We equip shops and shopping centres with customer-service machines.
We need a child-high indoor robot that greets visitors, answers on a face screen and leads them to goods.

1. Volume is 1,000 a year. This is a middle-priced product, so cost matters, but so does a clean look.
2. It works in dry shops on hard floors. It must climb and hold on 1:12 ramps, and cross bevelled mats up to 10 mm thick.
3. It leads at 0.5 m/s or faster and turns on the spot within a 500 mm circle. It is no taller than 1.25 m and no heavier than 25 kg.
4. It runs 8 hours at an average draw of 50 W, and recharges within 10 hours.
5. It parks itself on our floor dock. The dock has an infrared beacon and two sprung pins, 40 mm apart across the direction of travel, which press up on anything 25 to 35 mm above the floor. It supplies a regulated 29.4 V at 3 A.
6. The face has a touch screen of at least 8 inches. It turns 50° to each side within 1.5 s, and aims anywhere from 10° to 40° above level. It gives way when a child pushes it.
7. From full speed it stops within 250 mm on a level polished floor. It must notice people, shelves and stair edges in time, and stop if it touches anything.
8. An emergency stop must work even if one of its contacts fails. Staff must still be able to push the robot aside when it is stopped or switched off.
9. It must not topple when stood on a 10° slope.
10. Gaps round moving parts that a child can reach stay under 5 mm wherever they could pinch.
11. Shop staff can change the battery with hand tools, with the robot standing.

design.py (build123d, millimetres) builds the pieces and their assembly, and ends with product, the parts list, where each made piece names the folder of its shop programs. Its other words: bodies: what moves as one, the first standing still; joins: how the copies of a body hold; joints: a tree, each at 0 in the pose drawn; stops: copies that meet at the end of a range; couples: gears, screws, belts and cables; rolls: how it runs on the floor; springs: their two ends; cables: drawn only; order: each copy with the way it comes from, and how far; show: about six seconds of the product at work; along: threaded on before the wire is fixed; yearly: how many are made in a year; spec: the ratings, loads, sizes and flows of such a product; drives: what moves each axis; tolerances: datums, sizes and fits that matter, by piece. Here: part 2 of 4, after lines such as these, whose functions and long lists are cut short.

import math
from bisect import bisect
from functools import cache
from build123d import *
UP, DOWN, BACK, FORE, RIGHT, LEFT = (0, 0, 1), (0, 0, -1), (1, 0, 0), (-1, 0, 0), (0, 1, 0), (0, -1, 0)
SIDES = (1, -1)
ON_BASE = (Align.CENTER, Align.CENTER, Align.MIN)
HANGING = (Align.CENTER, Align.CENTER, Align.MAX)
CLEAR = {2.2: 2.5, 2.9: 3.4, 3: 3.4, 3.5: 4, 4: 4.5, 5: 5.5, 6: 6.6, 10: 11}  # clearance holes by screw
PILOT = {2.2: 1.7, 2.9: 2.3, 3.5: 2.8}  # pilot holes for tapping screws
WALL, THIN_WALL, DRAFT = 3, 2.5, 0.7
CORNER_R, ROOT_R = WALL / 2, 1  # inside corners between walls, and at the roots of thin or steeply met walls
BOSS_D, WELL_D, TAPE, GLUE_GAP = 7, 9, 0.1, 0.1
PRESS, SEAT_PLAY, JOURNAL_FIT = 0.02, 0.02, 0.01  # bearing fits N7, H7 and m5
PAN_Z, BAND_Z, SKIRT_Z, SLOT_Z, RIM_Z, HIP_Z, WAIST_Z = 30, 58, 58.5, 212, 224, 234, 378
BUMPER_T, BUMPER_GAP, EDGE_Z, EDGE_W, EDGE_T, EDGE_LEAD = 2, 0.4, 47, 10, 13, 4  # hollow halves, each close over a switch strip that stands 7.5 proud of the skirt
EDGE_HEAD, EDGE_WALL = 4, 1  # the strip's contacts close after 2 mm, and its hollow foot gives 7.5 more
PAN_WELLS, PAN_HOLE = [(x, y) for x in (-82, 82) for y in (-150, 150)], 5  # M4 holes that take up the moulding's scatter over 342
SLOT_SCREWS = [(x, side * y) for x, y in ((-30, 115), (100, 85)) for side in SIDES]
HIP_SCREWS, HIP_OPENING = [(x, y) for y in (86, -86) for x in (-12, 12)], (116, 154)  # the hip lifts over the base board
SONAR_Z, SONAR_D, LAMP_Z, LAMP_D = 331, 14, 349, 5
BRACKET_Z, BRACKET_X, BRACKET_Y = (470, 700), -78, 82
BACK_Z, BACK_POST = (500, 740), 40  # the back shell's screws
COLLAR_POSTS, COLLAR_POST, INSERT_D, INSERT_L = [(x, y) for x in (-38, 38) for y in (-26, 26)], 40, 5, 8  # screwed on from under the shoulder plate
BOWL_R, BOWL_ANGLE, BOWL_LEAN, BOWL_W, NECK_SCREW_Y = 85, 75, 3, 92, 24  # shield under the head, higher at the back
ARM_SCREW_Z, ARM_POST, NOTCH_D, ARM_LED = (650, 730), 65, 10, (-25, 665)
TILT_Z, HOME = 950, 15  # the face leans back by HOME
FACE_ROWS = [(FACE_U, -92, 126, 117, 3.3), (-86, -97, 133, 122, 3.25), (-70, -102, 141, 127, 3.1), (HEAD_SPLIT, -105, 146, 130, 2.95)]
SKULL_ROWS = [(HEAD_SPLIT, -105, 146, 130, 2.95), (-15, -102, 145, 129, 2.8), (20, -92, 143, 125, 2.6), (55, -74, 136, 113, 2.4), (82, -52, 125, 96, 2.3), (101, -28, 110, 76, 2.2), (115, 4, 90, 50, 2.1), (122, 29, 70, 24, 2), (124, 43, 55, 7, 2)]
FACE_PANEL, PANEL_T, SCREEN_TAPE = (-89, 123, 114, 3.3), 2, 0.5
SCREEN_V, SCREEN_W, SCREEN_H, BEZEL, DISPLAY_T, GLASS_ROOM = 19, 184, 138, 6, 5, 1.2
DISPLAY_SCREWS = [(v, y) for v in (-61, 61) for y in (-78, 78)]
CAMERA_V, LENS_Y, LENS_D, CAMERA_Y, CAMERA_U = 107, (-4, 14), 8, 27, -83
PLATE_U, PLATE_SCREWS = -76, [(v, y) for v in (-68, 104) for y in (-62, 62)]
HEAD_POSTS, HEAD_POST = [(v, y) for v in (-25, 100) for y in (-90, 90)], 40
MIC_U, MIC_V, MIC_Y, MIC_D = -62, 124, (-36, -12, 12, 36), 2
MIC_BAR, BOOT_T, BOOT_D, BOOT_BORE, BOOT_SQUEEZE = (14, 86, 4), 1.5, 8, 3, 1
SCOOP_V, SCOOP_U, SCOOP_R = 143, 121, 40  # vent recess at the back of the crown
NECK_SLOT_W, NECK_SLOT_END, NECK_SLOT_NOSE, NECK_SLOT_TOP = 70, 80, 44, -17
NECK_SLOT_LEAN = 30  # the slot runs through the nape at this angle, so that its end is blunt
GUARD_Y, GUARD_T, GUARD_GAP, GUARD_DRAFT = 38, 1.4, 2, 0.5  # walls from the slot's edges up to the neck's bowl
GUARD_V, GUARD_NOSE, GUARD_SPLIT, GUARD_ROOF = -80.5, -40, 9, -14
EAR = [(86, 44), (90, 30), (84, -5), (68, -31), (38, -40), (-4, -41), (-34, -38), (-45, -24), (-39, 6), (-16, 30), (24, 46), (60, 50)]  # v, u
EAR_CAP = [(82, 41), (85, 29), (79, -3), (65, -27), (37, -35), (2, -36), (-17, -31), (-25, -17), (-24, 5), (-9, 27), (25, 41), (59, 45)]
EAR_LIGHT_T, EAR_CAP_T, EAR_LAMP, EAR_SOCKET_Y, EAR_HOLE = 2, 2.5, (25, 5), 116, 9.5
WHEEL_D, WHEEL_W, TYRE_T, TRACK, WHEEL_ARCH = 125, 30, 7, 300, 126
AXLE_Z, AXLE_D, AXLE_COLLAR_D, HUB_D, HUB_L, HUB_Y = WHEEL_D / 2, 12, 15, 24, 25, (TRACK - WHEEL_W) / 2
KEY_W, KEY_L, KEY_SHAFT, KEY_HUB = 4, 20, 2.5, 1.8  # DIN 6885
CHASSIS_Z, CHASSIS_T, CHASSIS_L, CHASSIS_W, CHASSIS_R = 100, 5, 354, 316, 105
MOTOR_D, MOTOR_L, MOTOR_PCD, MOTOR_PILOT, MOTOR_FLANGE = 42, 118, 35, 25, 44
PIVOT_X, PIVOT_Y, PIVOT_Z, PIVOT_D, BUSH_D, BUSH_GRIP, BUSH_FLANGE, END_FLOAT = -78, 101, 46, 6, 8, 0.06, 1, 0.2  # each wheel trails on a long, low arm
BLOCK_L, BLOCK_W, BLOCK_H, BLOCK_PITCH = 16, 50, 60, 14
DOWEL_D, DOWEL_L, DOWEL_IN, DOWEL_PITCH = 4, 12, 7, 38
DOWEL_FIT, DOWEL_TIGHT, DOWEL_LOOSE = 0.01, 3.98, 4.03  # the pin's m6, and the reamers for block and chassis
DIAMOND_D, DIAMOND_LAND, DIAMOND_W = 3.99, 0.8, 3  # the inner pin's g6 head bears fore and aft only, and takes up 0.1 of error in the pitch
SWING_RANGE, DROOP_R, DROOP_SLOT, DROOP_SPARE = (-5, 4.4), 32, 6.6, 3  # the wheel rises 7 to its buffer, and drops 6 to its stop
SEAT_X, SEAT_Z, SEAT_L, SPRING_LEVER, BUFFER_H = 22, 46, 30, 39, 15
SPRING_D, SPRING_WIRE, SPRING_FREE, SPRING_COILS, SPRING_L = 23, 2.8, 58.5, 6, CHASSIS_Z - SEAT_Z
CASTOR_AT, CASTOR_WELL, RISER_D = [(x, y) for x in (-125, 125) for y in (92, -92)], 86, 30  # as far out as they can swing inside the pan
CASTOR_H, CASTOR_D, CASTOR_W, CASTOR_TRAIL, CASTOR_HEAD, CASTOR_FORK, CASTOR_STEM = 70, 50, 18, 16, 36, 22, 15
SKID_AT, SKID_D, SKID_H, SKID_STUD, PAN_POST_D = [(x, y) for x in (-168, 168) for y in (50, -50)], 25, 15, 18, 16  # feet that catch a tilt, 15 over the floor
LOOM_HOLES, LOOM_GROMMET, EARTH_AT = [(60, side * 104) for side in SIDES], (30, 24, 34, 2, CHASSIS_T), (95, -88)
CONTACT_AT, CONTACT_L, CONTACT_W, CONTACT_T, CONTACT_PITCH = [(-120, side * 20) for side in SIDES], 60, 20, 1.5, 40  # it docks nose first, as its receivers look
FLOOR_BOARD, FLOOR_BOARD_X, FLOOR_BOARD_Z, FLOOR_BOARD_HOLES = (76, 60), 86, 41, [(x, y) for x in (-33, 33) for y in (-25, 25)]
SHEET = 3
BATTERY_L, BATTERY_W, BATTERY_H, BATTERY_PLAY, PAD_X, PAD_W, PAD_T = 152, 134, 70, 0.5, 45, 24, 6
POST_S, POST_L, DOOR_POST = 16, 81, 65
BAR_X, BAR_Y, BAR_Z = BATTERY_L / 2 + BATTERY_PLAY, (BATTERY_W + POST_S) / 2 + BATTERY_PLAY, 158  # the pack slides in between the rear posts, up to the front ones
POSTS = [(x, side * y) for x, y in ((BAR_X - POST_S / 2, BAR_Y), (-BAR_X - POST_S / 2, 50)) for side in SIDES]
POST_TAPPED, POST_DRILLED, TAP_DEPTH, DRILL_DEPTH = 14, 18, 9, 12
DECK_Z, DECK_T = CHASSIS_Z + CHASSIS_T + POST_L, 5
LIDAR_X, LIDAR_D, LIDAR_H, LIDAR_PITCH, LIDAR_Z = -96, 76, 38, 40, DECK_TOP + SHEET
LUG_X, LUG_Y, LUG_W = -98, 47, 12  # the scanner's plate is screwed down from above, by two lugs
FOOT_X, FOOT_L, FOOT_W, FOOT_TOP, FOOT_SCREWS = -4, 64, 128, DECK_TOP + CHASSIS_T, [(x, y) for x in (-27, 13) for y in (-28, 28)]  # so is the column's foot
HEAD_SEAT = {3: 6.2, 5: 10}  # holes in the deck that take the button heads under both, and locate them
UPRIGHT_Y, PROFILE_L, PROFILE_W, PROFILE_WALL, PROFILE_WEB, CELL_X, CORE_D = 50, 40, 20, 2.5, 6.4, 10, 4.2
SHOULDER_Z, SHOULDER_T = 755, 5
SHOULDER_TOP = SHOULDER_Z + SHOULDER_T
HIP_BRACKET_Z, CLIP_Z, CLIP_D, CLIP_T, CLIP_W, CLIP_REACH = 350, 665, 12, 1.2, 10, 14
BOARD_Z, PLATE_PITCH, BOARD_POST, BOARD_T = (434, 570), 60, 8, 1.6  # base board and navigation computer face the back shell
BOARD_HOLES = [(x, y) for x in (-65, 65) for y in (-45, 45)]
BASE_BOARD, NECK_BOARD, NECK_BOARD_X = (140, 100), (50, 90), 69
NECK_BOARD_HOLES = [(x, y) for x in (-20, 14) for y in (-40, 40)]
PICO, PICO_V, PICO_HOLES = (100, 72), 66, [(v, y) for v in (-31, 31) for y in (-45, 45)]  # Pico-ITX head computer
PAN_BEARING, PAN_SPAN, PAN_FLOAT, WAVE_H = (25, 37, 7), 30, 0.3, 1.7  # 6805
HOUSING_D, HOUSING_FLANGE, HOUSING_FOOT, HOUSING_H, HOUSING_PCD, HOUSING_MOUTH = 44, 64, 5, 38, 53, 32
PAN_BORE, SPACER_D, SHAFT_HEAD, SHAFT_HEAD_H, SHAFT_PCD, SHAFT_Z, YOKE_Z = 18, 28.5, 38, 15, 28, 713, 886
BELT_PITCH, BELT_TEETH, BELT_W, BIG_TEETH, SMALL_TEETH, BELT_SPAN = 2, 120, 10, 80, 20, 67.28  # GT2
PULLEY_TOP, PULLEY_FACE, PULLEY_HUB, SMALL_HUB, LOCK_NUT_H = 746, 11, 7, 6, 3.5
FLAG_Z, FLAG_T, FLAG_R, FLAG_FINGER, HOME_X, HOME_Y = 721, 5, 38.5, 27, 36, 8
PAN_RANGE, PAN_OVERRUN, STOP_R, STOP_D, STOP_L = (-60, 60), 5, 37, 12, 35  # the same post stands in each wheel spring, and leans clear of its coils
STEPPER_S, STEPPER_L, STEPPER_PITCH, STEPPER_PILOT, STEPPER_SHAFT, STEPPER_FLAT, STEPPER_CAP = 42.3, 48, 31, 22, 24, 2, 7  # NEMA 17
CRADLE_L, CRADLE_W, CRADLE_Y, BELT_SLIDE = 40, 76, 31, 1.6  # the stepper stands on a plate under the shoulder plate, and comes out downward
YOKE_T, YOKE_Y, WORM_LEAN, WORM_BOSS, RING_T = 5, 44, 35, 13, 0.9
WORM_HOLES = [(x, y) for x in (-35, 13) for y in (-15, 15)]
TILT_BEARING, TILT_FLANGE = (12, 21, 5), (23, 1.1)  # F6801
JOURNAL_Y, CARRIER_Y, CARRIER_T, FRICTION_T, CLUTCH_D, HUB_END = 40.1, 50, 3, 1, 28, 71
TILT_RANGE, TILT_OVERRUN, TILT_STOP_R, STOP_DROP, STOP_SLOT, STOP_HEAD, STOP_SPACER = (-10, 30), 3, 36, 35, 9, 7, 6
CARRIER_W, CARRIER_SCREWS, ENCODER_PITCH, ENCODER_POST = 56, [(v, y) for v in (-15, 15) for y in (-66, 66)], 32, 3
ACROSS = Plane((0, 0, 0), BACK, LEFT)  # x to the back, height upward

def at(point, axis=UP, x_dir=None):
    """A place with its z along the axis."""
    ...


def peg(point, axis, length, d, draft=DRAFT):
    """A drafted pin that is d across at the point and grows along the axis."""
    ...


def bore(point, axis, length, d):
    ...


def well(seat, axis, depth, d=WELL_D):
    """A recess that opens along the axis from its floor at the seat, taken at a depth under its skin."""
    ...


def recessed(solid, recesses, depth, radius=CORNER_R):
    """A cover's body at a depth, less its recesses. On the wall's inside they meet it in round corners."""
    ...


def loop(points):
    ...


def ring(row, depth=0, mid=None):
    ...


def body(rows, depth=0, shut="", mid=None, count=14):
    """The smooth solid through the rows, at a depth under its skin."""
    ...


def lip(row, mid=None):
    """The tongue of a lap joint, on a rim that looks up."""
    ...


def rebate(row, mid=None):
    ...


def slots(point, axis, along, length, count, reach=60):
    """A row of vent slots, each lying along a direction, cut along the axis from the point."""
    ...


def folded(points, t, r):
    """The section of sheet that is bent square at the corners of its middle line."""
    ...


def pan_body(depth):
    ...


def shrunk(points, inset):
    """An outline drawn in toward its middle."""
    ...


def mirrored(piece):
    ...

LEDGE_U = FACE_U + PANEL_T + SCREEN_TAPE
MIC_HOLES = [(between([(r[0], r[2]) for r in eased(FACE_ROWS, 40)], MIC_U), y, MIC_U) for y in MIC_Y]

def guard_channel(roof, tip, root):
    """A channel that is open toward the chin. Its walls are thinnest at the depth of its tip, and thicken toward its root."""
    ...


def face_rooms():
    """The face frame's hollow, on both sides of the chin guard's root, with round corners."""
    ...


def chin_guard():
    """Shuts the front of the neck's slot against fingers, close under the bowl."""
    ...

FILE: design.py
def make_face_frame(drilled=True):
    bosses = [(v, y, PLATE_U) for v, y in PLATE_SCREWS], [(CAMERA_V, side * CAMERA_Y, CAMERA_U) for side in SIDES]
    with BuildPart() as frame:
        add(body(FACE_ROWS, count=10))
        add([room.cut(*(peg(p, DOWN, 20, d) for group, d in zip(bosses, (BOSS_D, 5)) for p in group)) for room in face_rooms()], mode=Mode.SUBTRACT)
        add([lip(FACE_ROWS[-1]), chin_guard()])
        extrude(Face(ring((LEDGE_U, *FACE_PANEL), -0.4)), amount=5, dir=DOWN, mode=Mode.SUBTRACT)
        add([bore(p, DOWN, 20, PILOT[screw]) for group, screw in zip(bosses, (2.9, 2.2)) for p in group], mode=Mode.SUBTRACT)
        with BuildSketch(Plane.XY.offset(LEDGE_U)):
            with Locations((SCREEN_V, 0)):
                RectangleRounded(SCREEN_H + 2 * (BEZEL + GLASS_ROOM), SCREEN_W + 2 * (BEZEL + GLASS_ROOM), 3)
            with Locations(*[(CAMERA_V, y) for y in LENS_Y]):
                Circle(LENS_D / 2 + 0.5)
        extrude(amount=WALL, mode=Mode.SUBTRACT)
        if drilled:
            add([bore((v + 2, y, u), FORE, 12, MIC_D) for v, y, u in MIC_HOLES], mode=Mode.SUBTRACT)
    return frame.part


HEAD_SEATS = [(v, y, PLATE_U + SHEET + HEAD_POST + WALL) for v, y in HEAD_POSTS]


@cache
def skull(depth):
    return body(SKULL_ROWS, depth, "end", count=20)


def skull_body(depth):
    scoop = bore((SCOOP_V, -100, SCOOP_U), RIGHT, 200, 2 * (SCOOP_R + depth))
    return recessed(skull(depth), [scoop, *(well(seat, UP, depth) for seat in HEAD_SEATS)], depth, ROOT_R)


def neck_slot():
    """The neck's way through the head's underside."""
    inward = Vector(BACK).rotate(Axis.Y, NECK_SLOT_LEAN)
    flank, mouth = NECK_SLOT_END - NECK_SLOT_NOSE, -105
    with BuildPart(mode=Mode.PRIVATE) as slot:
        with BuildSketch(Plane((0, 0, 0), Vector(UP).rotate(Axis.Y, NECK_SLOT_LEAN), -inward)):
            Polygon((flank, NECK_SLOT_W / 2), (mouth, NECK_SLOT_W / 2 + 1.5), (mouth, -NECK_SLOT_W / 2 - 1.5), (flank, -NECK_SLOT_W / 2), align=None)
            with Locations((flank, 0)):
                Ellipse(NECK_SLOT_NOSE, NECK_SLOT_W / 2)
        extrude(amount=130)
        split(bisect_by=Plane.YZ.offset(NECK_SLOT_TOP), keep=Keep.BOTTOM)
    return slot.part.solid()


def nape_guard():
    """Carries the chin's guard on round the sides and the back of the slot."""
    return (guard_channel(GUARD_ROOF, GUARD_SPLIT + 1, SKULL_ROWS[-1][0]) & skull(WALL - 1)).cut(Solid.make_sphere(BOWL_R + GUARD_GAP))


def make_head_shell(drilled=True):
    with BuildPart() as shell:
        add(skull_body(0))
        add([skull_body(WALL), rebate(SKULL_ROWS[0])], mode=Mode.SUBTRACT)
        add(nape_guard())
        fillet(shell.edges(Select.NEW), ROOT_R)
        add(neck_slot(), mode=Mode.SUBTRACT)
        add([bore((v, y, u + 1), DOWN, WALL + 2, CLEAR[4]) for v, y, u in HEAD_SEATS], mode=Mode.SUBTRACT)
        add(slots((SCOOP_V - 32, 0, 70), UP, BACK, 10, 5), mode=Mode.SUBTRACT)
        if drilled:
            add(bore((EAR_LAMP[0], -150, EAR_LAMP[1]), RIGHT, 300, EAR_HOLE), mode=Mode.SUBTRACT)  # for the ear lights' sockets
    return shell.part


def make_microphone_boot():
    """Seals each microphone to its own hole in the crown."""
    seat = MIC_V + MIC_BAR[2]
    with BuildPart() as boot:
        with BuildSketch(Plane((seat, 0, MIC_U), UP, BACK)):
            RectangleRounded(*MIC_BAR[:2], 3)
        extrude(amount=BOOT_T)
        add([peg((seat + 16, y, MIC_U), FORE, 15, BOOT_D) for y in MIC_Y])
        add(body(FACE_ROWS, WALL - BOOT_SQUEEZE, "start", count=10), mode=Mode.INTERSECT)
        add([peg((seat, y, MIC_U), BACK, 16, BOOT_BORE) for y in MIC_Y], mode=Mode.SUBTRACT)
    return boot.part


def ear_prism(points, taper):
    """An ear's outline, carried through the head's left side and drawn in as it goes out."""
    return Solid.make_loft([loop([(v, y, u) for v, u in shrunk(points, inset)]) for y, inset in ((90, -taper), (145, taper / 3))], ruled=True)


@cache
def make_left_ear_light():
    socket = (EAR_LAMP[0], EAR_SOCKET_Y, EAR_LAMP[1])
    with BuildPart() as light:
        add(skull(-TAPE - EAR_LIGHT_T) & ear_prism(EAR, 1))
        add(skull(-TAPE).cut(peg(socket, RIGHT, 30, 8.8)), mode=Mode.SUBTRACT)
        add(bore(socket, RIGHT, 10, LAMP_D + GLUE_GAP), mode=Mode.SUBTRACT)
    return light.part


@cache
def make_left_ear_cap():
    with BuildPart() as cap:
        add(skull(-2 * TAPE - EAR_LIGHT_T - EAR_CAP_T) & ear_prism(EAR_CAP, 2))
        add(skull(-2 * TAPE - EAR_LIGHT_T), mode=Mode.SUBTRACT)
    return cap.part


def make_right_ear_light():
    return mirrored(make_left_ear_light())


def make_right_ear_cap():
    return mirrored(make_left_ear_cap())


# Running gear


def turned(*outline):
    """The solid that an outline of radius, height sweeps about z."""
    return Solid.revolve(Face(Wire.make_polygon([(r, 0, z) for r, z in outline])), 360, Axis.Z)


def holes(points, d):
    """Round holes in the sketch at hand."""
    with Locations(*points):
        Circle(d / 2, mode=Mode.SUBTRACT)


def square(pitch, x=0, y=0):
    return [(x + i * pitch / 2, y + j * pitch / 2) for i in SIDES for j in SIDES]


def circle_of(d, start=45):
    return [(d / 2 * math.cos(math.radians(start + 90 * k)), d / 2 * math.sin(math.radians(start + 90 * k))) for k in range(4)]


def tapped(point, axis, d, pitch, depth=TAP_DEPTH, drilled=DRILL_DEPTH):
    """A blind tapped hole, with the drill's point."""
    core = (d - pitch) / 2
    return turned((0, 0), (d / 2, 0), (d / 2, depth), (core, depth), (core, drilled), (0, drilled + core * math.tan(math.radians(20)))).moved(at(point, axis))


SPRINGS = [(PIVOT_X + SPRING_LEVER, side * PIVOT_Y) for side in SIDES]  # right, left
CHASSIS_M4 = [*PAN_WELLS, *SPRINGS, EARTH_AT]
CHASSIS_M5 = [(PIVOT_X, side * PIVOT_Y + j * BLOCK_PITCH / 2) for side in SIDES for j in SIDES]
ROUND_PINS, DIAMOND_PINS = ([(PIVOT_X, side * (PIVOT_Y + out * DOWEL_PITCH / 2)) for side in SIDES] for out in SIDES)
CHASSIS_DOWELS = ROUND_PINS + DIAMOND_PINS
UPRIGHT_SCREWS = [(i * CELL_X, j * UPRIGHT_Y) for i in SIDES for j in SIDES]


def make_chassis():
    with BuildPart() as chassis:
        with BuildSketch():
            RectangleRounded(CHASSIS_L, CHASSIS_W, CHASSIS_R)
            with GridLocations(0, TRACK - WHEEL_W + 54, 1, 2):
                RectangleRounded(WHEEL_ARCH, 60, 5, mode=Mode.SUBTRACT)
            holes(LOOM_HOLES, LOOM_GROMMET[0])
            holes(CHASSIS_DOWELS, DOWEL_LOOSE)
            holes(CASTOR_AT, CLEAR[10])
            holes(POSTS + SKID_AT, CLEAR[6])
            holes(CHASSIS_M4, 4)
            holes(CHASSIS_M5, 5)
        extrude(amount=CHASSIS_T)
    return chassis.part


BLOCK_TOP, PIVOT_TAPPED, PIVOT_DRILLED, DOWEL_DRILLED = CHASSIS_Z - PIVOT_Z, 11, 13, DOWEL_IN + 2
BLOCK_DOWELS = [(0, side * DOWEL_PITCH / 2, BLOCK_TOP) for side in SIDES]
BLOCK_PINS = [((0, BLOCK_W / 2, 0), LEFT), ((0, -BLOCK_W / 2, 0), RIGHT), ((0, BLOCK_W / 2, DROOP_R), LEFT)]  # the two pivots and the stop


def make_pivot_block():
    with BuildPart() as block:
        with Locations((0, 0, BLOCK_TOP)):
            Box(BLOCK_L, BLOCK_W, BLOCK_H, align=HANGING)
        add([tapped(point, way, 5, 0.8, PIVOT_TAPPED, PIVOT_DRILLED) for point, way in BLOCK_PINS], mode=Mode.SUBTRACT)
        add([bore((0, side * BLOCK_PITCH / 2, BLOCK_TOP), DOWN, BLOCK_H, CLEAR[5]) for side in SIDES], mode=Mode.SUBTRACT)
        add([bore(point, DOWN, DOWEL_DRILLED, DOWEL_TIGHT) for point in BLOCK_DOWELS], mode=Mode.SUBTRACT)
    return block.part


CHEEK_Y, MOTOR_AT = BLOCK_W / 2 + BUSH_FLANGE + END_FLOAT, (-PIVOT_X, AXLE_Z - PIVOT_Z)
MOTOR_SCREWS = [(MOTOR_AT[0] + x, MOTOR_AT[1] + z) for x, z in circle_of(MOTOR_PCD)]


def droop_arc():
    """The middle line of the slot whose end meets the stop screw when the wheel hangs free."""
    low, high = SWING_RANGE[0] - DROOP_SPARE, SWING_RANGE[1] - math.degrees((DROOP_SLOT - PIVOT_D) / 2 / DROOP_R)
    return Edge.make_three_point_arc(*(Vector(0, DROOP_R).rotate(Axis.Z, angle) for angle in (low, (low + high) / 2, high)))


@cache
def make_right_drive_arm():
    seat, middle, (x, z), flange = SEAT_Z - PIVOT_Z, CHEEK_Y + CHASSIS_T / 2, MOTOR_AT, MOTOR_FLANGE / 2
    start, end, relief = SEAT_X, SEAT_X + SEAT_L, seat + CHASSIS_T + 2
    outer = [(end + 5, relief), (end + 5, z - flange), (x + flange, z - flange), (x + flange, z + flange), (12, DROOP_R + 8), (-12, DROOP_R + 8)]
    inner = [(end, relief), (end, relief + 14), (start - 10, relief + 14), (-10, 9)]
    with BuildPart() as arm:
        with BuildSketch(Plane.YZ.offset(start)):  # the spring's seat
            add(folded([(-middle, relief + 1), (-middle, seat - CHASSIS_T / 2), (middle, seat - CHASSIS_T / 2), (middle, relief + 1)], CHASSIS_T, CHASSIS_T))
        extrude(amount=SEAT_L, dir=BACK)
        for side, top in zip(SIDES, (outer, inner)):  # the outer cheek carries the motor
            with BuildSketch(ACROSS.offset(-side * middle)) as cheek:
                Polygon((-10, -9), (start - 5, -9), (start - 5, relief), *top, align=None)
                fillet(cheek.vertices().filter_by(lambda v: abs(v.Y - relief) > 0.1), 4)
                holes([(0, 0)], BUSH_D)
                if side > 0:
                    holes([MOTOR_AT], MOTOR_PILOT + 0.2)
                    holes(MOTOR_SCREWS, CLEAR[4])
                    SlotArc(droop_arc(), DROOP_SLOT, mode=Mode.SUBTRACT)
            extrude(amount=CHASSIS_T / 2, both=True)
        add(bore((SPRING_LEVER, 0, seat), DOWN, CHASSIS_T, CLEAR[5]), mode=Mode.SUBTRACT)
    return arm.part


def make_left_drive_arm():
    return mirrored(make_right_drive_arm())


def make_wheel_spring():
    return sleeve(SPRING_D - 2 * SPRING_WIRE, SPRING_D, SPRING_L)


RISER_L, PAN_POST_L, PAN_POST_TAPPED, PAN_POST_DRILLED = CHASSIS_Z - CASTOR_H, CHASSIS_Z - PAN_Z - WALL, 17, 21


def make_castor_riser():
    return sleeve(10, RISER_D, RISER_L)


def make_pan_post():
    with BuildPart() as post:
        Cylinder(PAN_POST_D / 2, PAN_POST_L, align=ON_BASE)
        add([tapped((0, 0, z), axis, 6, 1, PAN_POST_TAPPED, PAN_POST_DRILLED) for z, axis in ((0, UP), (PAN_POST_L, DOWN))], mode=Mode.SUBTRACT)
    return post.part


def make_charge_contact():
    with BuildPart() as contact:
        with BuildSketch():
            RectangleRounded(CONTACT_L, CONTACT_W, 4)
            holes([(side * CONTACT_PITCH / 2, 0) for side in SIDES], 3)
        extrude(amount=CONTACT_T)
    return contact.part


# Frame


def make_battery_pad():
    with BuildPart() as pad:
        with BuildSketch():
            RectangleRounded(PAD_W, BATTERY_W - 10, 4)
        extrude(amount=PAD_T)
    return pad.part


def make_battery_bar():
    with BuildPart() as bar:
        with BuildSketch():
            RectangleRounded(2 * BAR_Y + POST_S, 24, 5)
            holes([(side * BAR_Y, 0) for side in SIDES], CLEAR[4])
        extrude(amount=SHEET)
    return bar.part


POST_CROSS = (POST_S / 2, 0, BAR_Z - CHASSIS_Z - CHASSIS_T)


def make_post():
    with BuildPart() as post:
        Box(POST_S, POST_S, POST_L, align=ON_BASE)
        add([tapped((0, 0, z), axis, 6, 1, POST_TAPPED, POST_DRILLED) for z, axis in ((0, UP), (POST_L, DOWN))], mode=Mode.SUBTRACT)
        add(tapped(POST_CROSS, FORE, 4, 0.7), mode=Mode.SUBTRACT)
    return post.part


LUGS = [(LUG_X, side * LUG_Y) for side in SIDES]
CLINCH_HOLE, CLINCH_D = {4: 5.4, 5: 6.4}, {4: 7.9, 5: 8.7}  # clinch nuts, by thread


def make_deck():
    with BuildPart() as deck:
        with BuildSketch():
            with Locations((-13, 0)):
                RectangleRounded(250, 256, 30)
            with Locations((-100, 92), (-100, -92)):
                RectangleRounded(50, 44, 12, mode=Mode.SUBTRACT)
            holes(LOOM_HOLES, LOOM_GROMMET[0])
            holes(POSTS, CLEAR[6])
            holes(UPRIGHT_SCREWS, HEAD_SEAT[5])
            holes(square(LIDAR_PITCH, LIDAR_X), HEAD_SEAT[3])
            holes(FOOT_SCREWS, CLINCH_HOLE[5])
            holes(SLOT_SCREWS + LUGS, 4)
        extrude(amount=DECK_T)
    return deck.part


def make_scanner_plate():
    with BuildPart() as plate:
        with BuildSketch():
            Circle(LIDAR_D / 2 - 2)
            with Locations((LUG_X - LIDAR_X, 0)):
                SlotOverall(2 * LUG_Y + LUG_W, LUG_W, rotation=90)
            holes(square(LIDAR_PITCH), CLEAR[3])
            holes([(x - LIDAR_X, y) for x, y in LUGS], CLEAR[4])
        extrude(amount=SHEET)
    return plate.part


def make_column_foot():
    with BuildPart() as foot:
        with BuildSketch():
            with Locations((FOOT_X, 0)):
                RectangleRounded(FOOT_L, FOOT_W, 6)
            holes(UPRIGHT_SCREWS + FOOT_SCREWS, CLEAR[5])
        extrude(amount=CHASSIS_T)
    return foot.part


UPRIGHT_L, CROSS_TAPPED = SHOULDER_Z - FOOT_TOP, 10.2
PLATE_Z = [z + side * PLATE_PITCH / 2 for z in BOARD_Z for side in SIDES]
HIP_TAPS, ARM_TAPS = [(side * CELL_X, HIP_BRACKET_Z) for side in SIDES], [(-CELL_X, z) for z in ARM_SCREW_Z]
UPRIGHT_TAPS = [  # M4 holes that set the height of all that hangs on the column; both flanks are alike, so that one piece serves both sides
    *(((PROFILE_L / 2, 0, z - FOOT_TOP), FORE) for z in (*PLATE_Z, *BACK_Z, CLIP_Z)), *(((-PROFILE_L / 2, 0, z - FOOT_TOP), BACK) for z in BRACKET_Z),
    *(((x, side * PROFILE_W / 2, z - FOOT_TOP), (0, -side, 0)) for side in SIDES for x, z in HIP_TAPS + ARM_TAPS)]


def profile_section():
    """The extruded section: two screw ports, each with a web to three faces for the tapped holes."""
    corner = PROFILE_W / 2 - PROFILE_WALL - PROFILE_WEB / 2
    with BuildSketch(mode=Mode.PRIVATE) as section:
        RectangleRounded(PROFILE_L, PROFILE_W, 1.5)
        RectangleRounded(2 * CELL_X - PROFILE_WEB - 1, PROFILE_W - 2 * PROFILE_WALL, 1.5, mode=Mode.SUBTRACT)
        with GridLocations(PROFILE_L - 2 * PROFILE_WALL - corner, PROFILE_WEB + corner, 2, 2):
            RectangleRounded(corner, corner, 1, mode=Mode.SUBTRACT)
        holes([(side * CELL_X, 0) for side in SIDES], CORE_D)
    return section.sketch.face()

def make_upright():
    with BuildPart() as upright:
        extrude(profile_section(), amount=UPRIGHT_L, dir=UP)
        add([bore((side * CELL_X, 0, z), axis, POST_TAPPED, 5) for side in SIDES for z, axis in ((0, UP), (UPRIGHT_L, DOWN))], mode=Mode.SUBTRACT)
        add([bore(point, way, CROSS_TAPPED, 4) for point, way in UPRIGHT_TAPS], mode=Mode.SUBTRACT)
    return upright.part


HIP_SHELF, UPRIGHT_FACE = WAIST_Z - WALL - HIP_BRACKET_Z, UPRIGHT_Y + PROFILE_W / 2


def make_hip_bracket():
    reach = HIP_SCREWS[0][1] - UPRIGHT_FACE
    with BuildPart() as bracket:
        with BuildSketch(Plane.YZ):
            add(folded([(SHEET / 2, -9), (SHEET / 2, HIP_SHELF - SHEET / 2), (reach + 9, HIP_SHELF - SHEET / 2)], SHEET, SHEET))
        extrude(amount=PROFILE_L / 2 + 1, both=True)
        add([bore((side * CELL_X, 0, 0), RIGHT, SHEET, CLEAR[4]) for side in SIDES], mode=Mode.SUBTRACT)
        add([bore((x, reach, HIP_SHELF), DOWN, SHEET, CLINCH_HOLE[4]) for x, y in HIP_SCREWS if y > 0], mode=Mode.SUBTRACT)
    return bracket.part


def make_board_plate():
    with BuildPart() as plate:
        with BuildSketch():
            RectangleRounded(BASE_BOARD[0] + 4, BASE_BOARD[1] + 4, 5)
            RectangleRounded(70, 64, 8, mode=Mode.SUBTRACT)
            holes(BOARD_HOLES, 3)
            holes([(i * UPRIGHT_Y, j * PLATE_PITCH / 2) for i in SIDES for j in SIDES], CLEAR[4])
        extrude(amount=SHEET)
    return plate.part


def make_shell_bracket():
    foot, leg = BRACKET_X + PROFILE_L / 2 + SHEET / 2, UPRIGHT_Y + 14
    with BuildPart() as bracket:
        with BuildSketch():
            add(folded([(foot, -BRACKET_Y - 10), (foot, -leg), (-SHEET / 2, -leg), (-SHEET / 2, leg), (foot, leg), (foot, BRACKET_Y + 10)], SHEET, SHEET))
        extrude(amount=14, both=True)
        add([bore((0, side * y, 0), FORE, 70, CLEAR[screw]) for side in SIDES for y, screw in ((UPRIGHT_Y, 4), (BRACKET_Y, 3.5))], mode=Mode.SUBTRACT)
    return bracket.part


PAN_STOP = (-STOP_R, 0)
HOME_SCREWS = [(HOME_X, side * HOME_Y) for side in SIDES]
NECK_BOARD_POSTS = [(NECK_BOARD_X + x, y) for x, y in NECK_BOARD_HOLES]
CRADLE_SCREWS = [(-BELT_SPAN, side * CRADLE_Y) for side in SIDES]


def make_shoulder_plate():
    with BuildPart() as plate:
        with BuildSketch():
            RectangleRounded(192, 136, 25)
            with Locations((96, 0)):  # notch for the looms
                RectangleRounded(24, 56, 6, mode=Mode.SUBTRACT)
            with Locations((STEPPER_S / 2 + BELT_SLIDE + 0.4 - BELT_SPAN, 0)):  # the stepper passes this notch
                RectangleRounded(70, STEPPER_S + 3, 4, align=(Align.MAX, Align.CENTER), mode=Mode.SUBTRACT)
            holes([(0, 0)], HOUSING_MOUTH)
            holes([*UPRIGHT_SCREWS, PAN_STOP], CLEAR[5])
            holes([*circle_of(HOUSING_PCD, 0), *CRADLE_SCREWS], 4)
            holes(COLLAR_POSTS, CLEAR[4])
            holes(HOME_SCREWS + NECK_BOARD_POSTS, CLEAR[3])
        extrude(amount=SHOULDER_T)
    return plate.part


def make_stepper_plate():
    with BuildPart() as plate:
        with BuildSketch():
            RectangleRounded(CRADLE_L, CRADLE_W, 4)
            holes([(0, 0)], STEPPER_PILOT + 0.3)
            holes(square(STEPPER_PITCH), CLEAR[3])
            with GridLocations(0, 2 * CRADLE_Y, 1, 2):  # slots, to tension the belt
                SlotOverall(CLEAR[4] + 2 * BELT_SLIDE, CLEAR[4], mode=Mode.SUBTRACT)
        extrude(amount=SHEET)
    return plate.part


def bare_board(size, points):
    with BuildPart() as board:
        with BuildSketch():
            RectangleRounded(*size, 3)
            holes(points, 3.2)
        extrude(amount=BOARD_T)
    return board.part


def make_base_board():
    return bare_board(BASE_BOARD, BOARD_HOLES)


def make_neck_board():
    return bare_board(NECK_BOARD, NECK_BOARD_HOLES)


def make_floor_board():
    return bare_board(FLOOR_BOARD, FLOOR_BOARD_HOLES)


# Pan joint

LOWER_SEAT, UPPER_SEAT = PAN_FLOAT + PAN_BEARING[2] + WAVE_H, PAN_FLOAT + PAN_SPAN
SHAFT_L, SHAFT_STEP, SHAFT_FLAT, SHAFT_FLAT_L, SHAFT_THREAD = YOKE_Z - SHAFT_Z, SHOULDER_TOP + UPPER_SEAT + PAN_BEARING[2] - SHAFT_Z, 11, 19, 9


def make_pan_housing():
    seat = PAN_BEARING[1] / 2
    with BuildPart() as housing:
        add(turned((seat + 0.5, 0), (HOUSING_FLANGE / 2, 0), (HOUSING_FLANGE / 2, HOUSING_FOOT), (HOUSING_D / 2, HOUSING_FOOT), (HOUSING_D / 2, HOUSING_H - 1), (HOUSING_D / 2 - 1, HOUSING_H), (seat + 0.5, HOUSING_H), (seat - PRESS / 2, HOUSING_H - 0.5), (seat - PRESS / 2, UPPER_SEAT), (HOUSING_MOUTH / 2, UPPER_SEAT), (HOUSING_MOUTH / 2, LOWER_SEAT), (seat, LOWER_SEAT), (seat, 0.5)))
        add([bore((x, y, 0), UP, HOUSING_FOOT, CLEAR[4]) for x, y in circle_of(HOUSING_PCD, 0)], mode=Mode.SUBTRACT)
    return housing.part


def make_pan_shaft():
    r, head = PAN_BEARING[0] / 2, SHAFT_L - SHAFT_HEAD_H
    with BuildPart() as shaft:  # its foot is threaded M25 x 1.5
        add(turned((PAN_BORE / 2, 0), (r - 1, 0), (r, 1), (r, SHAFT_STEP), (SPACER_D / 2, SHAFT_STEP), (SPACER_D / 2, head), (SHAFT_HEAD / 2, head), (SHAFT_HEAD / 2, SHAFT_L - 0.5), (SHAFT_HEAD / 2 - 0.5, SHAFT_L), (PAN_BORE / 2, SHAFT_L)))
        add([tapped((x, y, SHAFT_L), DOWN, 4, 0.7) for x, y in circle_of(SHAFT_PCD)], mode=Mode.SUBTRACT)
        with Locations((0, SHAFT_FLAT + 2, 0)):  # flat for the flag and the pulley's set screw
            Box(20, 4, SHAFT_FLAT_L, align=ON_BASE, mode=Mode.SUBTRACT)
    return shaft.part


def sleeve(inside, outside, length):
    with BuildPart() as tube:
        Cylinder(outside / 2, length, align=ON_BASE)
        Cylinder(inside / 2, length, align=ON_BASE, mode=Mode.SUBTRACT)
    return tube.part


def make_bearing_spacer():
    return sleeve(PAN_BEARING[0] + 0.2, SPACER_D, PAN_SPAN - PAN_BEARING[2])


def make_pulley_spacer():
    return sleeve(PAN_BEARING[0] + 0.2, SPACER_D, SHOULDER_TOP + PAN_FLOAT - PULLEY_TOP)


def sector(r, start, end):
    a, middle, b = (Vector(r, 0).rotate(Axis.Z, angle) for angle in (start, (start + end) / 2, end))
    return Face(Wire([Edge.make_line((0, 0), a), Edge.make_three_point_arc(a, middle, b), Edge.make_line(b, (0, 0))]))


def flatted(d, flat, angle=0):
    """A circle with one flat."""
    with BuildSketch(mode=Mode.PRIVATE) as hole:
        Circle(d / 2)
        with Locations((flat + d / 2, 0)):
            Rectangle(d, d, mode=Mode.SUBTRACT)
    return hole.sketch.face().rotate(Axis.Z, angle)


def make_pan_flag():
    """The wide vane's one edge tells the home sensor left from right; its other edge and the finger meet the stop post."""
    edge = 180 - PAN_RANGE[1] - PAN_OVERRUN - math.degrees(math.asin(STOP_D / 2 / STOP_R))
    with BuildPart() as flag:
        with BuildSketch():
            Circle(19)
            add([sector(FLAG_R, 0, edge), sector(FLAG_R, -edge, FLAG_FINGER - edge)])
            add(flatted(PAN_BEARING[0] + 0.3, SHAFT_FLAT + 0.15, 90), mode=Mode.SUBTRACT)
        extrude(amount=FLAG_T)
    return flag.part


def make_stop_post():
    with BuildPart() as post:
        Cylinder(STOP_D / 2, STOP_L, align=ON_BASE)
        add(tapped((0, 0, STOP_L), DOWN, 5, 0.8, POST_TAPPED, POST_DRILLED), mode=Mode.SUBTRACT)
    return post.part


# Tilt joint


def leaning(along, across):
    """A place on the yoke's arm (x, z), in the worm gear motor's own directions."""
    s, c = math.sin(math.radians(WORM_LEAN)), math.cos(math.radians(WORM_LEAN))
    return -along * s + across * c, -along * c - across * s


def stop_arc():
    """The middle line of the slot whose ends the head's stop screw meets, just past the tilt range."""
    past = TILT_OVERRUN - math.degrees((STOP_SLOT - STOP_HEAD) / 2 / TILT_STOP_R)
    low, high = HOME + TILT_RANGE[0] - past, HOME + TILT_RANGE[1] + past
    return Edge.make_three_point_arc(*(Vector(-TILT_STOP_R, 0).rotate(Axis.Z, STOP_DROP - angle) for angle in (low, (low + high) / 2, high)))


YOKE_HOLES = [  # screw, mouth on the outside, way in
    *((4, (x, YOKE_Y, z), LEFT) for x, z in (leaning(*p) for p in WORM_HOLES)), *((3, (side * ENCODER_PITCH / 2, -YOKE_Y, 0), RIGHT) for side in SIDES),
    *((4, (x, y, YOKE_Z - TILT_Z), UP) for x, y in circle_of(SHAFT_PCD)), *((2.9, (0, side * NECK_SCREW_Y, YOKE_Z - TILT_Z), UP) for side in SIDES)]


def make_yoke():
    floor, side = YOKE_Z - TILT_Z, YOKE_Y - YOKE_T / 2
    with BuildPart() as yoke:
        with BuildSketch(Plane.YZ):
            add(folded([(-side, 60), (-side, floor + YOKE_T / 2), (side, floor + YOKE_T / 2), (side, 60)], YOKE_T, 1.5 * YOKE_T))
        extrude(amount=60, both=True)
        cheeks = []
        for side, top in zip(SIDES, ([(22, -14), leaning(-42, 22), leaning(-42, -22), leaning(20, -22), (-22, -26)], [(22, 17), (-47, 17), (-47, -18), (-34, -35), (-22, -35)])):  # the right one carries the motor, the left one the stops
            with BuildSketch(ACROSS, mode=Mode.PRIVATE) as cheek:
                Polygon((-22, floor - 9), (22, floor - 9), *top, align=None)
                fillet(cheek.vertices().filter_by(lambda v: v.Y > floor), 5)
                Circle((TILT_BEARING[1] + SEAT_PLAY) / 2, mode=Mode.SUBTRACT)
                if side < 0:
                    SlotArc(stop_arc(), STOP_SLOT, mode=Mode.SUBTRACT)
            cheeks.append(extrude(cheek.sketch, YOKE_Y + 1, (0, side, 0), mode=Mode.PRIVATE).solid())
        add(cheeks[0].fuse(cheeks[1]), mode=Mode.INTERSECT)
        add([bore(point, way, YOKE_T, CLEAR[screw]) for screw, point, way in YOKE_HOLES], mode=Mode.SUBTRACT)
        add(bore((0, 0, floor), UP, YOKE_T, PAN_BORE), mode=Mode.SUBTRACT)
    return yoke.part


TRUNNION_NECK, WORM_SHAFT, WORM_FLAT, SHAFT_PLAY, MAGNET_D, MAGNET_T, PIN_END = 14.5, 8, 3, 0.03, 6, 3, 66
HUB_MOUTH = (8.2, 2.5)  # leads the motor's shaft in


def trunnion_outline(flange_y, end_y):
    """Journal, shoulder, flange and M12 x 1 stem of the tilt hub and the tilt pin: radius, height."""
    r, seat, face, end = TILT_BEARING[0] / 2, TILT_BEARING[2], flange_y - JOURNAL_Y, end_y - JOURNAL_Y
    return [(r - 0.4, 0), (r + JOURNAL_FIT / 2, 0.4), (r + JOURNAL_FIT / 2, seat), (TRUNNION_NECK / 2, seat), (TRUNNION_NECK / 2, seat + 0.9), (CLUTCH_D / 2, seat + 0.9), (CLUTCH_D / 2, face), (r, face), (r, end - 0.7), (r - 0.7, end)]


CLUTCH_Y, STEM_FLAT, WASHER_T = CARRIER_Y + CARRIER_T + FRICTION_T, 5, 2.5
STEM_FLAT_L = HUB_END - CLUTCH_Y + FRICTION_T / 2


def make_tilt_hub():
    outline = trunnion_outline(CARRIER_Y - FRICTION_T, HUB_END)
    length, mouth = outline[-1][1], HUB_MOUTH[0] / 2
    with BuildPart() as hub:
        add(turned((0, 0), *outline, (0, length)))
        with BuildSketch():  # takes the motor's 8 mm shaft with its flat
            add(flatted(WORM_SHAFT + 2 * SHAFT_PLAY, WORM_FLAT + SHAFT_PLAY))
        extrude(amount=length, dir=UP, mode=Mode.SUBTRACT)
        add(turned((0, 0), (mouth, 0), (mouth, HUB_MOUTH[1]), (0, HUB_MOUTH[1] + mouth * math.tan(math.radians(20)))), mode=Mode.SUBTRACT)
        with Locations((STEM_FLAT + 2, 0, length)):  # turns the clutch washer, so that slipping can't undo the nuts
            Box(4, 12, STEM_FLAT_L, align=HANGING, mode=Mode.SUBTRACT)
    return hub.part


def make_centring_ring():
    """Centres the motor's boss in the seat that the tilt bearing shares."""
    inside, outside = (WORM_BOSS + SEAT_PLAY) / 2, TILT_BEARING[1] / 2
    with BuildPart() as centring:
        add(turned((inside, 0), (outside, 0), (outside, RING_T - 0.3), (outside - 0.3, RING_T), (inside, RING_T)))
    return centring.part


def make_clutch_washer():
    with BuildPart() as washer:
        with BuildSketch():
            Circle(CLUTCH_D / 2)
            add(flatted(TILT_BEARING[0] + 0.3, STEM_FLAT + 0.15), mode=Mode.SUBTRACT)
        extrude(amount=WASHER_T)
    return washer.part


def make_tilt_pin():
    outline = trunnion_outline(CARRIER_Y, PIN_END)
    with BuildPart() as pin:
        add(turned((0, 0), *outline, (0, outline[-1][1])))
        Cylinder((MAGNET_D + GLUE_GAP) / 2, MAGNET_T, align=ON_BASE, mode=Mode.SUBTRACT)
    return pin.part


STOP_AT = tuple(Vector(0, -TILT_STOP_R).rotate(Axis.Z, -STOP_DROP))[:2]  # v, u of the stop screw


def make_carrier_arm():
    foot, side, half = PLATE_U + SHEET + CARRIER_T / 2, CARRIER_Y + CARRIER_T / 2, CARRIER_W / 2
    with BuildPart() as arm:
        with BuildSketch(Plane.YZ):
            add(folded([(side, 20), (side, foot), (CARRIER_SCREWS[-1][1] + 9, foot)], CARRIER_T, CARRIER_T))
        extrude(amount=half, both=True)
        with BuildSketch(ACROSS):
            with BuildLine():
                Polyline((16, 0), (half, -24), (half, foot - 2), (-half, foot - 2), (-half, -24), (-16, 0))
                RadiusArc((-16, 0), (16, 0), 16.2)
            make_face()
            holes([(0, 0)], TILT_BEARING[0] + 0.2)
            holes([STOP_AT], 4.2)
        extrude(amount=100, both=True, mode=Mode.INTERSECT)
        add([bore((v, y, foot - CARRIER_T), UP, 2 * CARRIER_T, CLEAR[4]) for v, y in CARRIER_SCREWS if y > 0], mode=Mode.SUBTRACT)
    return arm.part


PICO_POSTS = [(PICO_V + v, y) for v, y in PICO_HOLES]


def make_head_plate():
    chin, brow, half = PLATE_SCREWS[0][0] - 8, PLATE_SCREWS[-1][0] + 8, HEAD_POSTS[-1][1] + 8
    with BuildPart() as plate:
        with BuildSketch(ACROSS):
            add(folded([(brow - 1, PLATE_U + SHEET / 2), (MIC_V - SHEET / 2, PLATE_U + SHEET / 2), (MIC_V - SHEET / 2, MIC_U + 10)], SHEET, SHEET))
        extrude(amount=MIC_Y[-1] + 9, both=True)  # shelf for the microphones
        with BuildSketch(Plane.XY.offset(PLATE_U)):
            with Locations(((chin + brow) / 2, 0)):
                RectangleRounded(brow - chin, 2 * half, 10)
            with Locations((-17, 0), (PICO_V, 0)):
                RectangleRounded(62, 70, 8, mode=Mode.SUBTRACT)
            holes(PLATE_SCREWS, CLEAR[2.9])
            holes(HEAD_POSTS + CARRIER_SCREWS, CLINCH_HOLE[4])
            holes([(SCREEN_V + v, y) for v, y in DISPLAY_SCREWS], CLEAR[3])
            holes(PICO_POSTS, 3)
        extrude(amount=SHEET)
    return plate.part


def face_sheet(thickness):
    """The face's outline, with its openings for the touch glass and the lenses."""
    with BuildPart() as sheet:
        with BuildSketch():
            add(Face(ring((0, *FACE_PANEL))))
            with Locations((SCREEN_V, 0)):
                RectangleRounded(SCREEN_H + 2 * GLASS_ROOM, SCREEN_W + 2 * GLASS_ROOM, 2, mode=Mode.SUBTRACT)
            holes([(CAMERA_V, y) for y in LENS_Y], LENS_D + 0.4)
        extrude(amount=thickness, dir=UP)
    return sheet.part


def make_face_panel():
    return face_sheet(PANEL_T)


def make_screen_tape():
    return face_sheet(SCREEN_TAPE)


# Bought parts


def hexagon(across_flats, height, z=0):
    return Solid.extrude(Face(Wire.make_polygon([Vector(0, across_flats / math.sqrt(3), z).rotate(Axis.Z, 60 * k) for k in range(6)])), (0, 0, height))


def make_cap_screw(d, length):
    head, key = {3: (5.5, 2.5), 4: (7, 3), 5: (8.5, 4), 6: (10, 5), 10: (16, 8)}[d]
    with BuildPart() as screw:
        add(turned((0, -length), (0.38 * d, -length), (d / 2, 0.12 * d - length), (d / 2, 0), (head / 2, 0), (head / 2, 0.9 * d), (head / 2 - 0.09 * d, d), (0, d)))
        add(hexagon(key, d, 0.45 * d), mode=Mode.SUBTRACT)
    return screw.part


def make_button_screw(d, length):
    head, key = {3: (5.7, 2), 4: (7.6, 2.5), 5: (9.5, 3), 6: (10.5, 4)}[d]
    with BuildPart() as screw:
        add(turned((0, -length), (0.38 * d, -length), (d / 2, 0.12 * d - length), (d / 2, 0), (head / 2, 0), (head / 2, 0.08 * d), (0.45 * head, 0.22 * d), (0.21 * head, 0.55 * d), (0, 0.55 * d)))
        add(hexagon(key, d, 0.2 * d), mode=Mode.SUBTRACT)
    return screw.part


def make_tapping_screw(d, length):
    head = 1.9 * d
    with BuildPart() as screw:
        add(turned((0, -length), (0.1 * d, -length), (d / 2, 0.8 * d - length), (d / 2, 0), (head / 2, 0), (head / 2, 0.48 * d), (0.33 * head, 0.83 * d), (0, 0.83 * d)))
        with Locations((0, 0, 0.4 * d)):
            for turn in (0, 90):
                Box(d, 0.22 * d, d, rotation=(0, 0, turn), align=ON_BASE, mode=Mode.SUBTRACT)
    return screw.part


def make_set_screw(d, length):
    with BuildPart() as screw:
        add(turned((0, -length), (0.38 * d, -length), (d / 2, 0.12 * d - length), (d / 2, 0), (0, 0)))
        add(hexagon(d / 2, d, -1.95), mode=Mode.SUBTRACT)
    return screw.part


def make_shoulder_screw(length):
    with BuildPart() as screw:  # ISO 7379, 6 mm shoulder, M5
        add(turned((0, -9.5), (2, -9.5), (2.5, -9), (2.5, 0), (2.99, 0), (2.99, length), (5, length), (5, length + 4.5), (0, length + 4.5)))
        add(hexagon(3, 3, length + 2.1), mode=Mode.SUBTRACT)
    return screw.part


def make_nut(d, across_flats, height):
    corner, face = across_flats / math.sqrt(3), across_flats / 2 - 0.05
    edge = min(0.8 * (corner - face), height / 4)
    with BuildPart() as nut:
        add(hexagon(across_flats, height))
        add(turned((d / 2, -1), (face, -1), (face, 0), (corner + 0.1, edge), (corner + 0.1, height - edge), (face, height), (face, height + 1), (d / 2, height + 1)), mode=Mode.INTERSECT)
    return nut.part


def make_insert_nut(d, across_flats, height, overall):
    with BuildPart() as nut:
        add(make_nut(d, across_flats, height))
        add(turned((d / 2, height), (0.47 * across_flats, height), (0.4 * across_flats, overall), (d / 2, overall)))
    return nut.part


def make_clinch_nut(d):
    shank, outside = CLINCH_HOLE[d] / 2, CLINCH_D[d] / 2
    with BuildPart() as nut:
        add(turned((d / 2, -0.9), (shank, -0.9), (shank, 0), (outside, 0), (outside, 2), (d / 2, 2)))
    return nut.part


def make_insert():
    with BuildPart() as insert:
        Cylinder(INSERT_D / 2, INSERT_L, align=HANGING)
        Cylinder(2, INSERT_L, align=HANGING, mode=Mode.SUBTRACT)
    return insert.part


def make_stud():
    with BuildPart() as stud:
        add(turned((0, 0), (1.5, 0), (1.5, 9.64), (1.15, 10), (0, 10)))
    return stud.part


STANDOFFS = {"Standoff M3x8": (3, 0.5, BOARD_POST, 6, 5.5, 6), "Standoff M4x40": (4, 0.7, BACK_POST, 8, 7, 8), "Standoff M4x65": (4, 0.7, ARM_POST, 8, 7, 8)}  # thread, pitch, length, stud, flats, depth


def make_standoff(d, pitch, length, stud, across_flats, depth):
    with BuildPart() as standoff:
        add(hexagon(across_flats, length))
        Cylinder(d / 2, stud, align=HANGING)
        add(bore((0, 0, length), DOWN, depth, d), mode=Mode.SUBTRACT)
    return standoff.part


def make_inner_ring(d, outside, width):
    return sleeve(d, d + 0.32 * (outside - d), width)


def make_outer_ring(d, outside, width, flange=None):
    with BuildPart() as outer:
        add(sleeve(d + 0.32 * (outside - d) + 0.6, outside, width))
        if flange:
            with Locations((0, 0, width - flange[1])):
                add(sleeve(outside - 1, *flange))
    return outer.part


def make_wave_washer():
    def crest(r, lift):
        return loop([(r * math.cos(k * math.pi / 12), r * math.sin(k * math.pi / 12), lift + (WAVE_H - 0.4) * (1 + math.cos(k * math.pi / 4)) / 2) for k in range(24)])

    edges = [crest(15.5, 0), crest(18.3, 0), crest(18.3, 0.4), crest(15.5, 0.4)]
    with BuildPart() as washer:
        add(Solid(Shell([face for a, b in zip(edges, edges[1:] + edges[:1]) for face in Shell.make_loft([a, b], ruled=True).faces()])).fix())
    return washer.part


DISC_H, TERMINAL_T = 1.46, 0.7  # the disc spring is 1.6 high when free: it presses with 300 N, and the clutch slips at 1.8 N m


def make_disc_spring():
    with BuildPart() as disc:
        add(turned((12.5, 0), (12.5, 0.9), (6.1, DISC_H), (6.1, DISC_H - 0.9)))
    return disc.part


def make_washer(inside, outside, thickness):
    return sleeve(inside, outside, thickness)


def make_magnet():
    with BuildPart() as magnet:
        Cylinder(MAGNET_D / 2, MAGNET_T, align=ON_BASE)
        chamfer(magnet.edges().filter_by(GeomType.CIRCLE), 0.15)
    return magnet.part


def make_key():
    with BuildPart() as key:
        with BuildSketch():
            SlotOverall(KEY_L, KEY_W)
        extrude(amount=KEY_W)
    return key.part


def make_dowel():
    r = (DOWEL_D + DOWEL_FIT) / 2
    with BuildPart() as dowel:
        add(turned((0, 0), (r - 0.2, 0), (r, 0.6), (r, DOWEL_L - 0.6), (r - 0.3, DOWEL_L), (0, DOWEL_L)))
    return dowel.part


def make_diamond_pin():
    """Its shank is a dowel's; its head keeps two lands, on x."""
    r, head = (DOWEL_D + DOWEL_FIT) / 2, DIAMOND_D / 2
    with BuildPart() as pin:
        add(turned((0, 0), (r - 0.2, 0), (r, 0.6), (r, DOWEL_IN), (head, DOWEL_IN), (head, DOWEL_L - 0.6), (head - 0.3, DOWEL_L), (0, DOWEL_L)))
        land = math.sqrt(head ** 2 - (DIAMOND_LAND / 2) ** 2)
        with BuildSketch(Plane.XY.offset(DOWEL_IN)):
            with PolarLocations(0, 2):
                Polygon((0, DIAMOND_W / 2), (2 * land, DIAMOND_LAND - DIAMOND_W / 2), (0, DOWEL_D), (-2 * land, DIAMOND_LAND - DIAMOND_W / 2), align=None)
        extrude(amount=DOWEL_L - DOWEL_IN, mode=Mode.SUBTRACT)
    return pin.part


def make_bush():
    r = (BUSH_D + BUSH_GRIP) / 2
    with BuildPart() as bush:
        add(turned((3.03, -5), (r - 0.5, -5), (r, -4.5), (r, 0), (6, 0), (6, BUSH_FLANGE), (3.03, BUSH_FLANGE)))
    return bush.part


def make_grommet(hole, inside, flange, rim, panel):
    half = [(inside / 2, rim), (flange / 2 - 0.4 * rim, rim), (flange / 2, 0.6 * rim), (flange / 2, 0), (hole / 2, 0)]
    with BuildPart() as grommet:
        add(turned(*half, *((r, -panel - z) for r, z in half[::-1])))
    return grommet.part


def make_cable_clip():
    centre = (CLIP_REACH, CLIP_D / 2 + CLIP_T)
    with BuildPart() as clip:
        with BuildSketch(ACROSS):
            with Locations(centre):
                Circle(CLIP_D / 2 + CLIP_T)
            with Locations((-5, 0)):
                Rectangle(CLIP_REACH + 5, 2 * CLIP_T, align=Align.MIN)
            holes([centre], CLIP_D)
        extrude(amount=CLIP_W / 2, both=True)
        add(bore((0, 0, 0), UP, 2 * CLIP_T, 4.3), mode=Mode.SUBTRACT)
    return clip.part


def make_ring_terminal():
    with BuildPart() as terminal:
        with BuildSketch():
            Circle(4)
            with Locations((5, 0)):
                Rectangle(10, 3.4)
            holes([(0, 0)], 4.3)
        extrude(amount=TERMINAL_T)
        add(bore((7, 0, 2.1), BACK, 10, 4))
    return terminal.part


def make_cable_bush():
    r = PAN_BORE / 2 + 0.15  # its rubber is squeezed in the bore
    with BuildPart() as bush:
        add(turned((r - 1, -6), (r - 0.4, -6), (r, -5), (r, 0), (r + 1.2, 0), (r + 1.2, 1.2), (r - 0.2, 1.2), (r - 1, 0.4)))
    return bush.part


def make_buffer():
    with BuildPart() as buffer:
        add(turned((0, -10), (2, -10), (2, 0), (7.5, 0), (7.5, BUFFER_H), (0, BUFFER_H)))
    return buffer.part


def make_skid_stud():
    with BuildPart() as stud:
        add(turned((0, -2), (SKID_D / 2 - 1, -2), (SKID_D / 2 - 1, 0), (3, 0), (3, SKID_STUD - 0.6), (2.4, SKID_STUD), (0, SKID_STUD)))
    return stud.part


def make_skid():
    r = SKID_D / 2
    with BuildPart() as skid:
        add(turned((0, -SKID_H), (r - 2, -SKID_H), (r, 0), (r - 1, 0), (r - 1, -2), (0, -2)))
        fillet(skid.edges().group_by(Axis.Z)[0].filter_by(GeomType.CIRCLE), 1.5)
    return skid.part


def make_switch_strip():
    with BuildPart() as strip:  # as it lies round the pan's front half
        add(pan_body(-TAPE - EDGE_T))
        add(pan_body(-TAPE), mode=Mode.SUBTRACT)
        with Locations((-4, 0, EDGE_Z)):
            Box(200, 400, EDGE_W, align=(Align.MAX, Align.CENTER, Align.CENTER), mode=Mode.INTERSECT)
        hollow = pan_body(EDGE_HEAD - TAPE - EDGE_T).cut(pan_body(-TAPE - EDGE_WALL))
        add(hollow & Solid.make_box(400, 400, EDGE_W - 2 * EDGE_WALL, Plane((-200, -200, EDGE_Z - EDGE_W / 2 + EDGE_WALL))), mode=Mode.SUBTRACT)
    return strip.part


def make_wheel_motor():
    r, room = MOTOR_D / 2, AXLE_D / 2 + 0.1
    with BuildPart() as motor:  # gearbox, motor with its driver, brake, encoder cap
        add(turned((room, 2), (MOTOR_PILOT / 2, 2), (MOTOR_PILOT / 2, 0), (r, 0), (r, -40), (r - 1, -40), (r - 1, -42), (r, -42), (r, 30 - MOTOR_L), (r - 1, 30 - MOTOR_L), (r - 1, 10 - MOTOR_L), (r - 2, 10 - MOTOR_L), (r - 2, -MOTOR_L), (0, -MOTOR_L), (0, -20), (room, -20)))
        add([bore((x, y, 0), DOWN, 9, 4) for x, y in circle_of(MOTOR_PCD)], mode=Mode.SUBTRACT)
    return motor.part


MOTOR_Y = PIVOT_Y + CHEEK_Y
AXLE_END, KEY_Z = HUB_Y + HUB_L - 0.5 - MOTOR_Y, HUB_Y + HUB_L / 2 - MOTOR_Y


def make_wheel_shaft():
    r, collar, shoulder = AXLE_D / 2, AXLE_COLLAR_D / 2, HUB_Y - MOTOR_Y
    with BuildPart() as shaft:
        add(turned((0, -19.8), (r, -19.8), (r, 2.2), (collar, 2.2), (collar, shoulder), (r, shoulder), (r, AXLE_END - 0.5), (r - 0.5, AXLE_END), (0, AXLE_END)))
        add(bore((0, 0, AXLE_END), DOWN, TAP_DEPTH, 4), mode=Mode.SUBTRACT)
        with BuildSketch(Plane((r - KEY_SHAFT, 0, KEY_Z), UP, BACK)):
            SlotOverall(KEY_L, KEY_W)
        extrude(amount=KEY_W, mode=Mode.SUBTRACT)
    return shaft.part


RIM_R = WHEEL_D / 2 - TYRE_T


def make_wheel_centre():
    half, r, hub, inner = WHEEL_W / 2, AXLE_D / 2 + 0.02, HUB_D / 2, RIM_R - 2.5
    with BuildPart() as centre:
        add(turned((r, 0.5 - half), (r + 0.5, -half), (hub, -half), (hub, -1.5), (inner, -1.5), (inner, -half), (RIM_R, -half), (RIM_R, half), (inner, half), (inner, 1.5), (hub, 1.5), (hub, HUB_L - half), (r, HUB_L - half)))
        with Locations((AXLE_D / 2, 0, -half)):
            Box(2 * KEY_HUB, KEY_W + 0.04, HUB_L, align=ON_BASE, mode=Mode.SUBTRACT)
    return centre.part


def make_tyre():
    with BuildPart() as tyre:
        add(turned((RIM_R, -WHEEL_W / 2), (WHEEL_D / 2, -WHEEL_W / 2), (WHEEL_D / 2, WHEEL_W / 2), (RIM_R, WHEEL_W / 2)))
        fillet(tyre.edges().filter_by(GeomType.CIRCLE).sort_by(SortBy.RADIUS)[-2:], 4)
    return tyre.part


def make_shaft(d, below, above, flat, flat_length):
    with BuildPart() as shaft:
        add(turned((0, -below), (d / 2, -below), (d / 2, above - 0.4), (d / 2 - 0.4, above), (0, above)))
        with Locations((flat + d / 2, 0, above)):
            Box(d, d, flat_length, align=HANGING, mode=Mode.SUBTRACT)
    return shaft.part


def make_castor_head():
    r = CASTOR_HEAD / 2
    with BuildPart() as head:  # stem, ball race and king pin
        add(turned((0, CASTOR_STEM), (4, CASTOR_STEM), (5, CASTOR_STEM - 1), (5, 0), (r - 2, 0), (r, -2), (r, -4), (6, -4), (6, -6.4), (8.5, -6.4), (8.5, -8.4), (0, -8.4)))
    return head.part


CASTOR_AXLE = (CASTOR_TRAIL, 0, CASTOR_D / 2 - CASTOR_H)


def make_castor_fork():
    x, _, z = CASTOR_AXLE
    with BuildPart() as fork:
        with BuildSketch(ACROSS):
            Polygon((-12.5, -4.2), (-12.5, -6.2), (x - 5, z - 7.5), (x + 8, z - 7.5), (x + 8, z + 2), (12.5, -4.2), align=None)
        extrude(amount=CASTOR_FORK / 2 + 2, both=True)
        with Locations((0, 0, -6.2)):
            Box(100, CASTOR_FORK, CASTOR_H, align=HANGING, mode=Mode.SUBTRACT)
        add(bore((0, 0, -4.2), DOWN, 2, CASTOR_HEAD))
        add(bore((0, 0, 0), DOWN, 7, 12.2), mode=Mode.SUBTRACT)
        add([bore((x, -CASTOR_FORK / 2, z), RIGHT, CASTOR_FORK, 6), *(bore((x, side * (CASTOR_FORK / 2 + 2), z), (0, side, 0), 2.4, 10) for side in SIDES)])
    return fork.part


def make_castor_wheel():
    r = CASTOR_D / 2
    half = [(3.1, CASTOR_FORK / 2 - 0.2), (6.9, CASTOR_FORK / 2 - 0.2), (6.9, 4.5), (18.5, 4.5), (18.5, CASTOR_W / 2), (r - 2.5, CASTOR_W / 2), (r, CASTOR_W / 2 - 2.5)]
    with BuildPart() as wheel:
        add(turned(*half, *((a, -z) for a, z in half[::-1])).moved(at(CASTOR_AXLE, RIGHT)))
    return wheel.part


def make_battery():
    with BuildPart() as battery:
        Box(BATTERY_L, BATTERY_W, BATTERY_H, align=ON_BASE)
        fillet(battery.edges(), 4)
        with BuildSketch(Plane.XY.offset(8)):  # webbing loop to draw the pack out by, below the bar
            with Locations((BATTERY_L / 2, 0)):
                RectangleRounded(56, 64, 12)
                RectangleRounded(53, 61, 10.5, mode=Mode.SUBTRACT)
        extrude(amount=20)
    return battery.part


def make_scanner():
    r, plane = LIDAR_D / 2, (SLOT_Z + RIM_Z) / 2 - LIDAR_Z
    with BuildPart() as scanner:
        add(turned((0, 0), (r, 0), (r, plane - 9), (r - 3, plane - 9), (r - 3, plane - 7), (r - 1.5, plane - 7), (r - 2.5, LIDAR_H - 2), (r - 5, LIDAR_H), (0, LIDAR_H)))
        add([bore((x, y, 0), UP, 6, 3) for x, y in square(LIDAR_PITCH)], mode=Mode.SUBTRACT)
        add([bore((-r + 7, y, plane), FORE, 10, 8) for y in (-11, 11)], mode=Mode.SUBTRACT)  # laser and receiver
    return scanner.part


def make_case(length, width, height, radius=1):
    with BuildPart() as case:
        with BuildSketch():
            RectangleRounded(length, width, radius)
        extrude(amount=height)
    return case.part
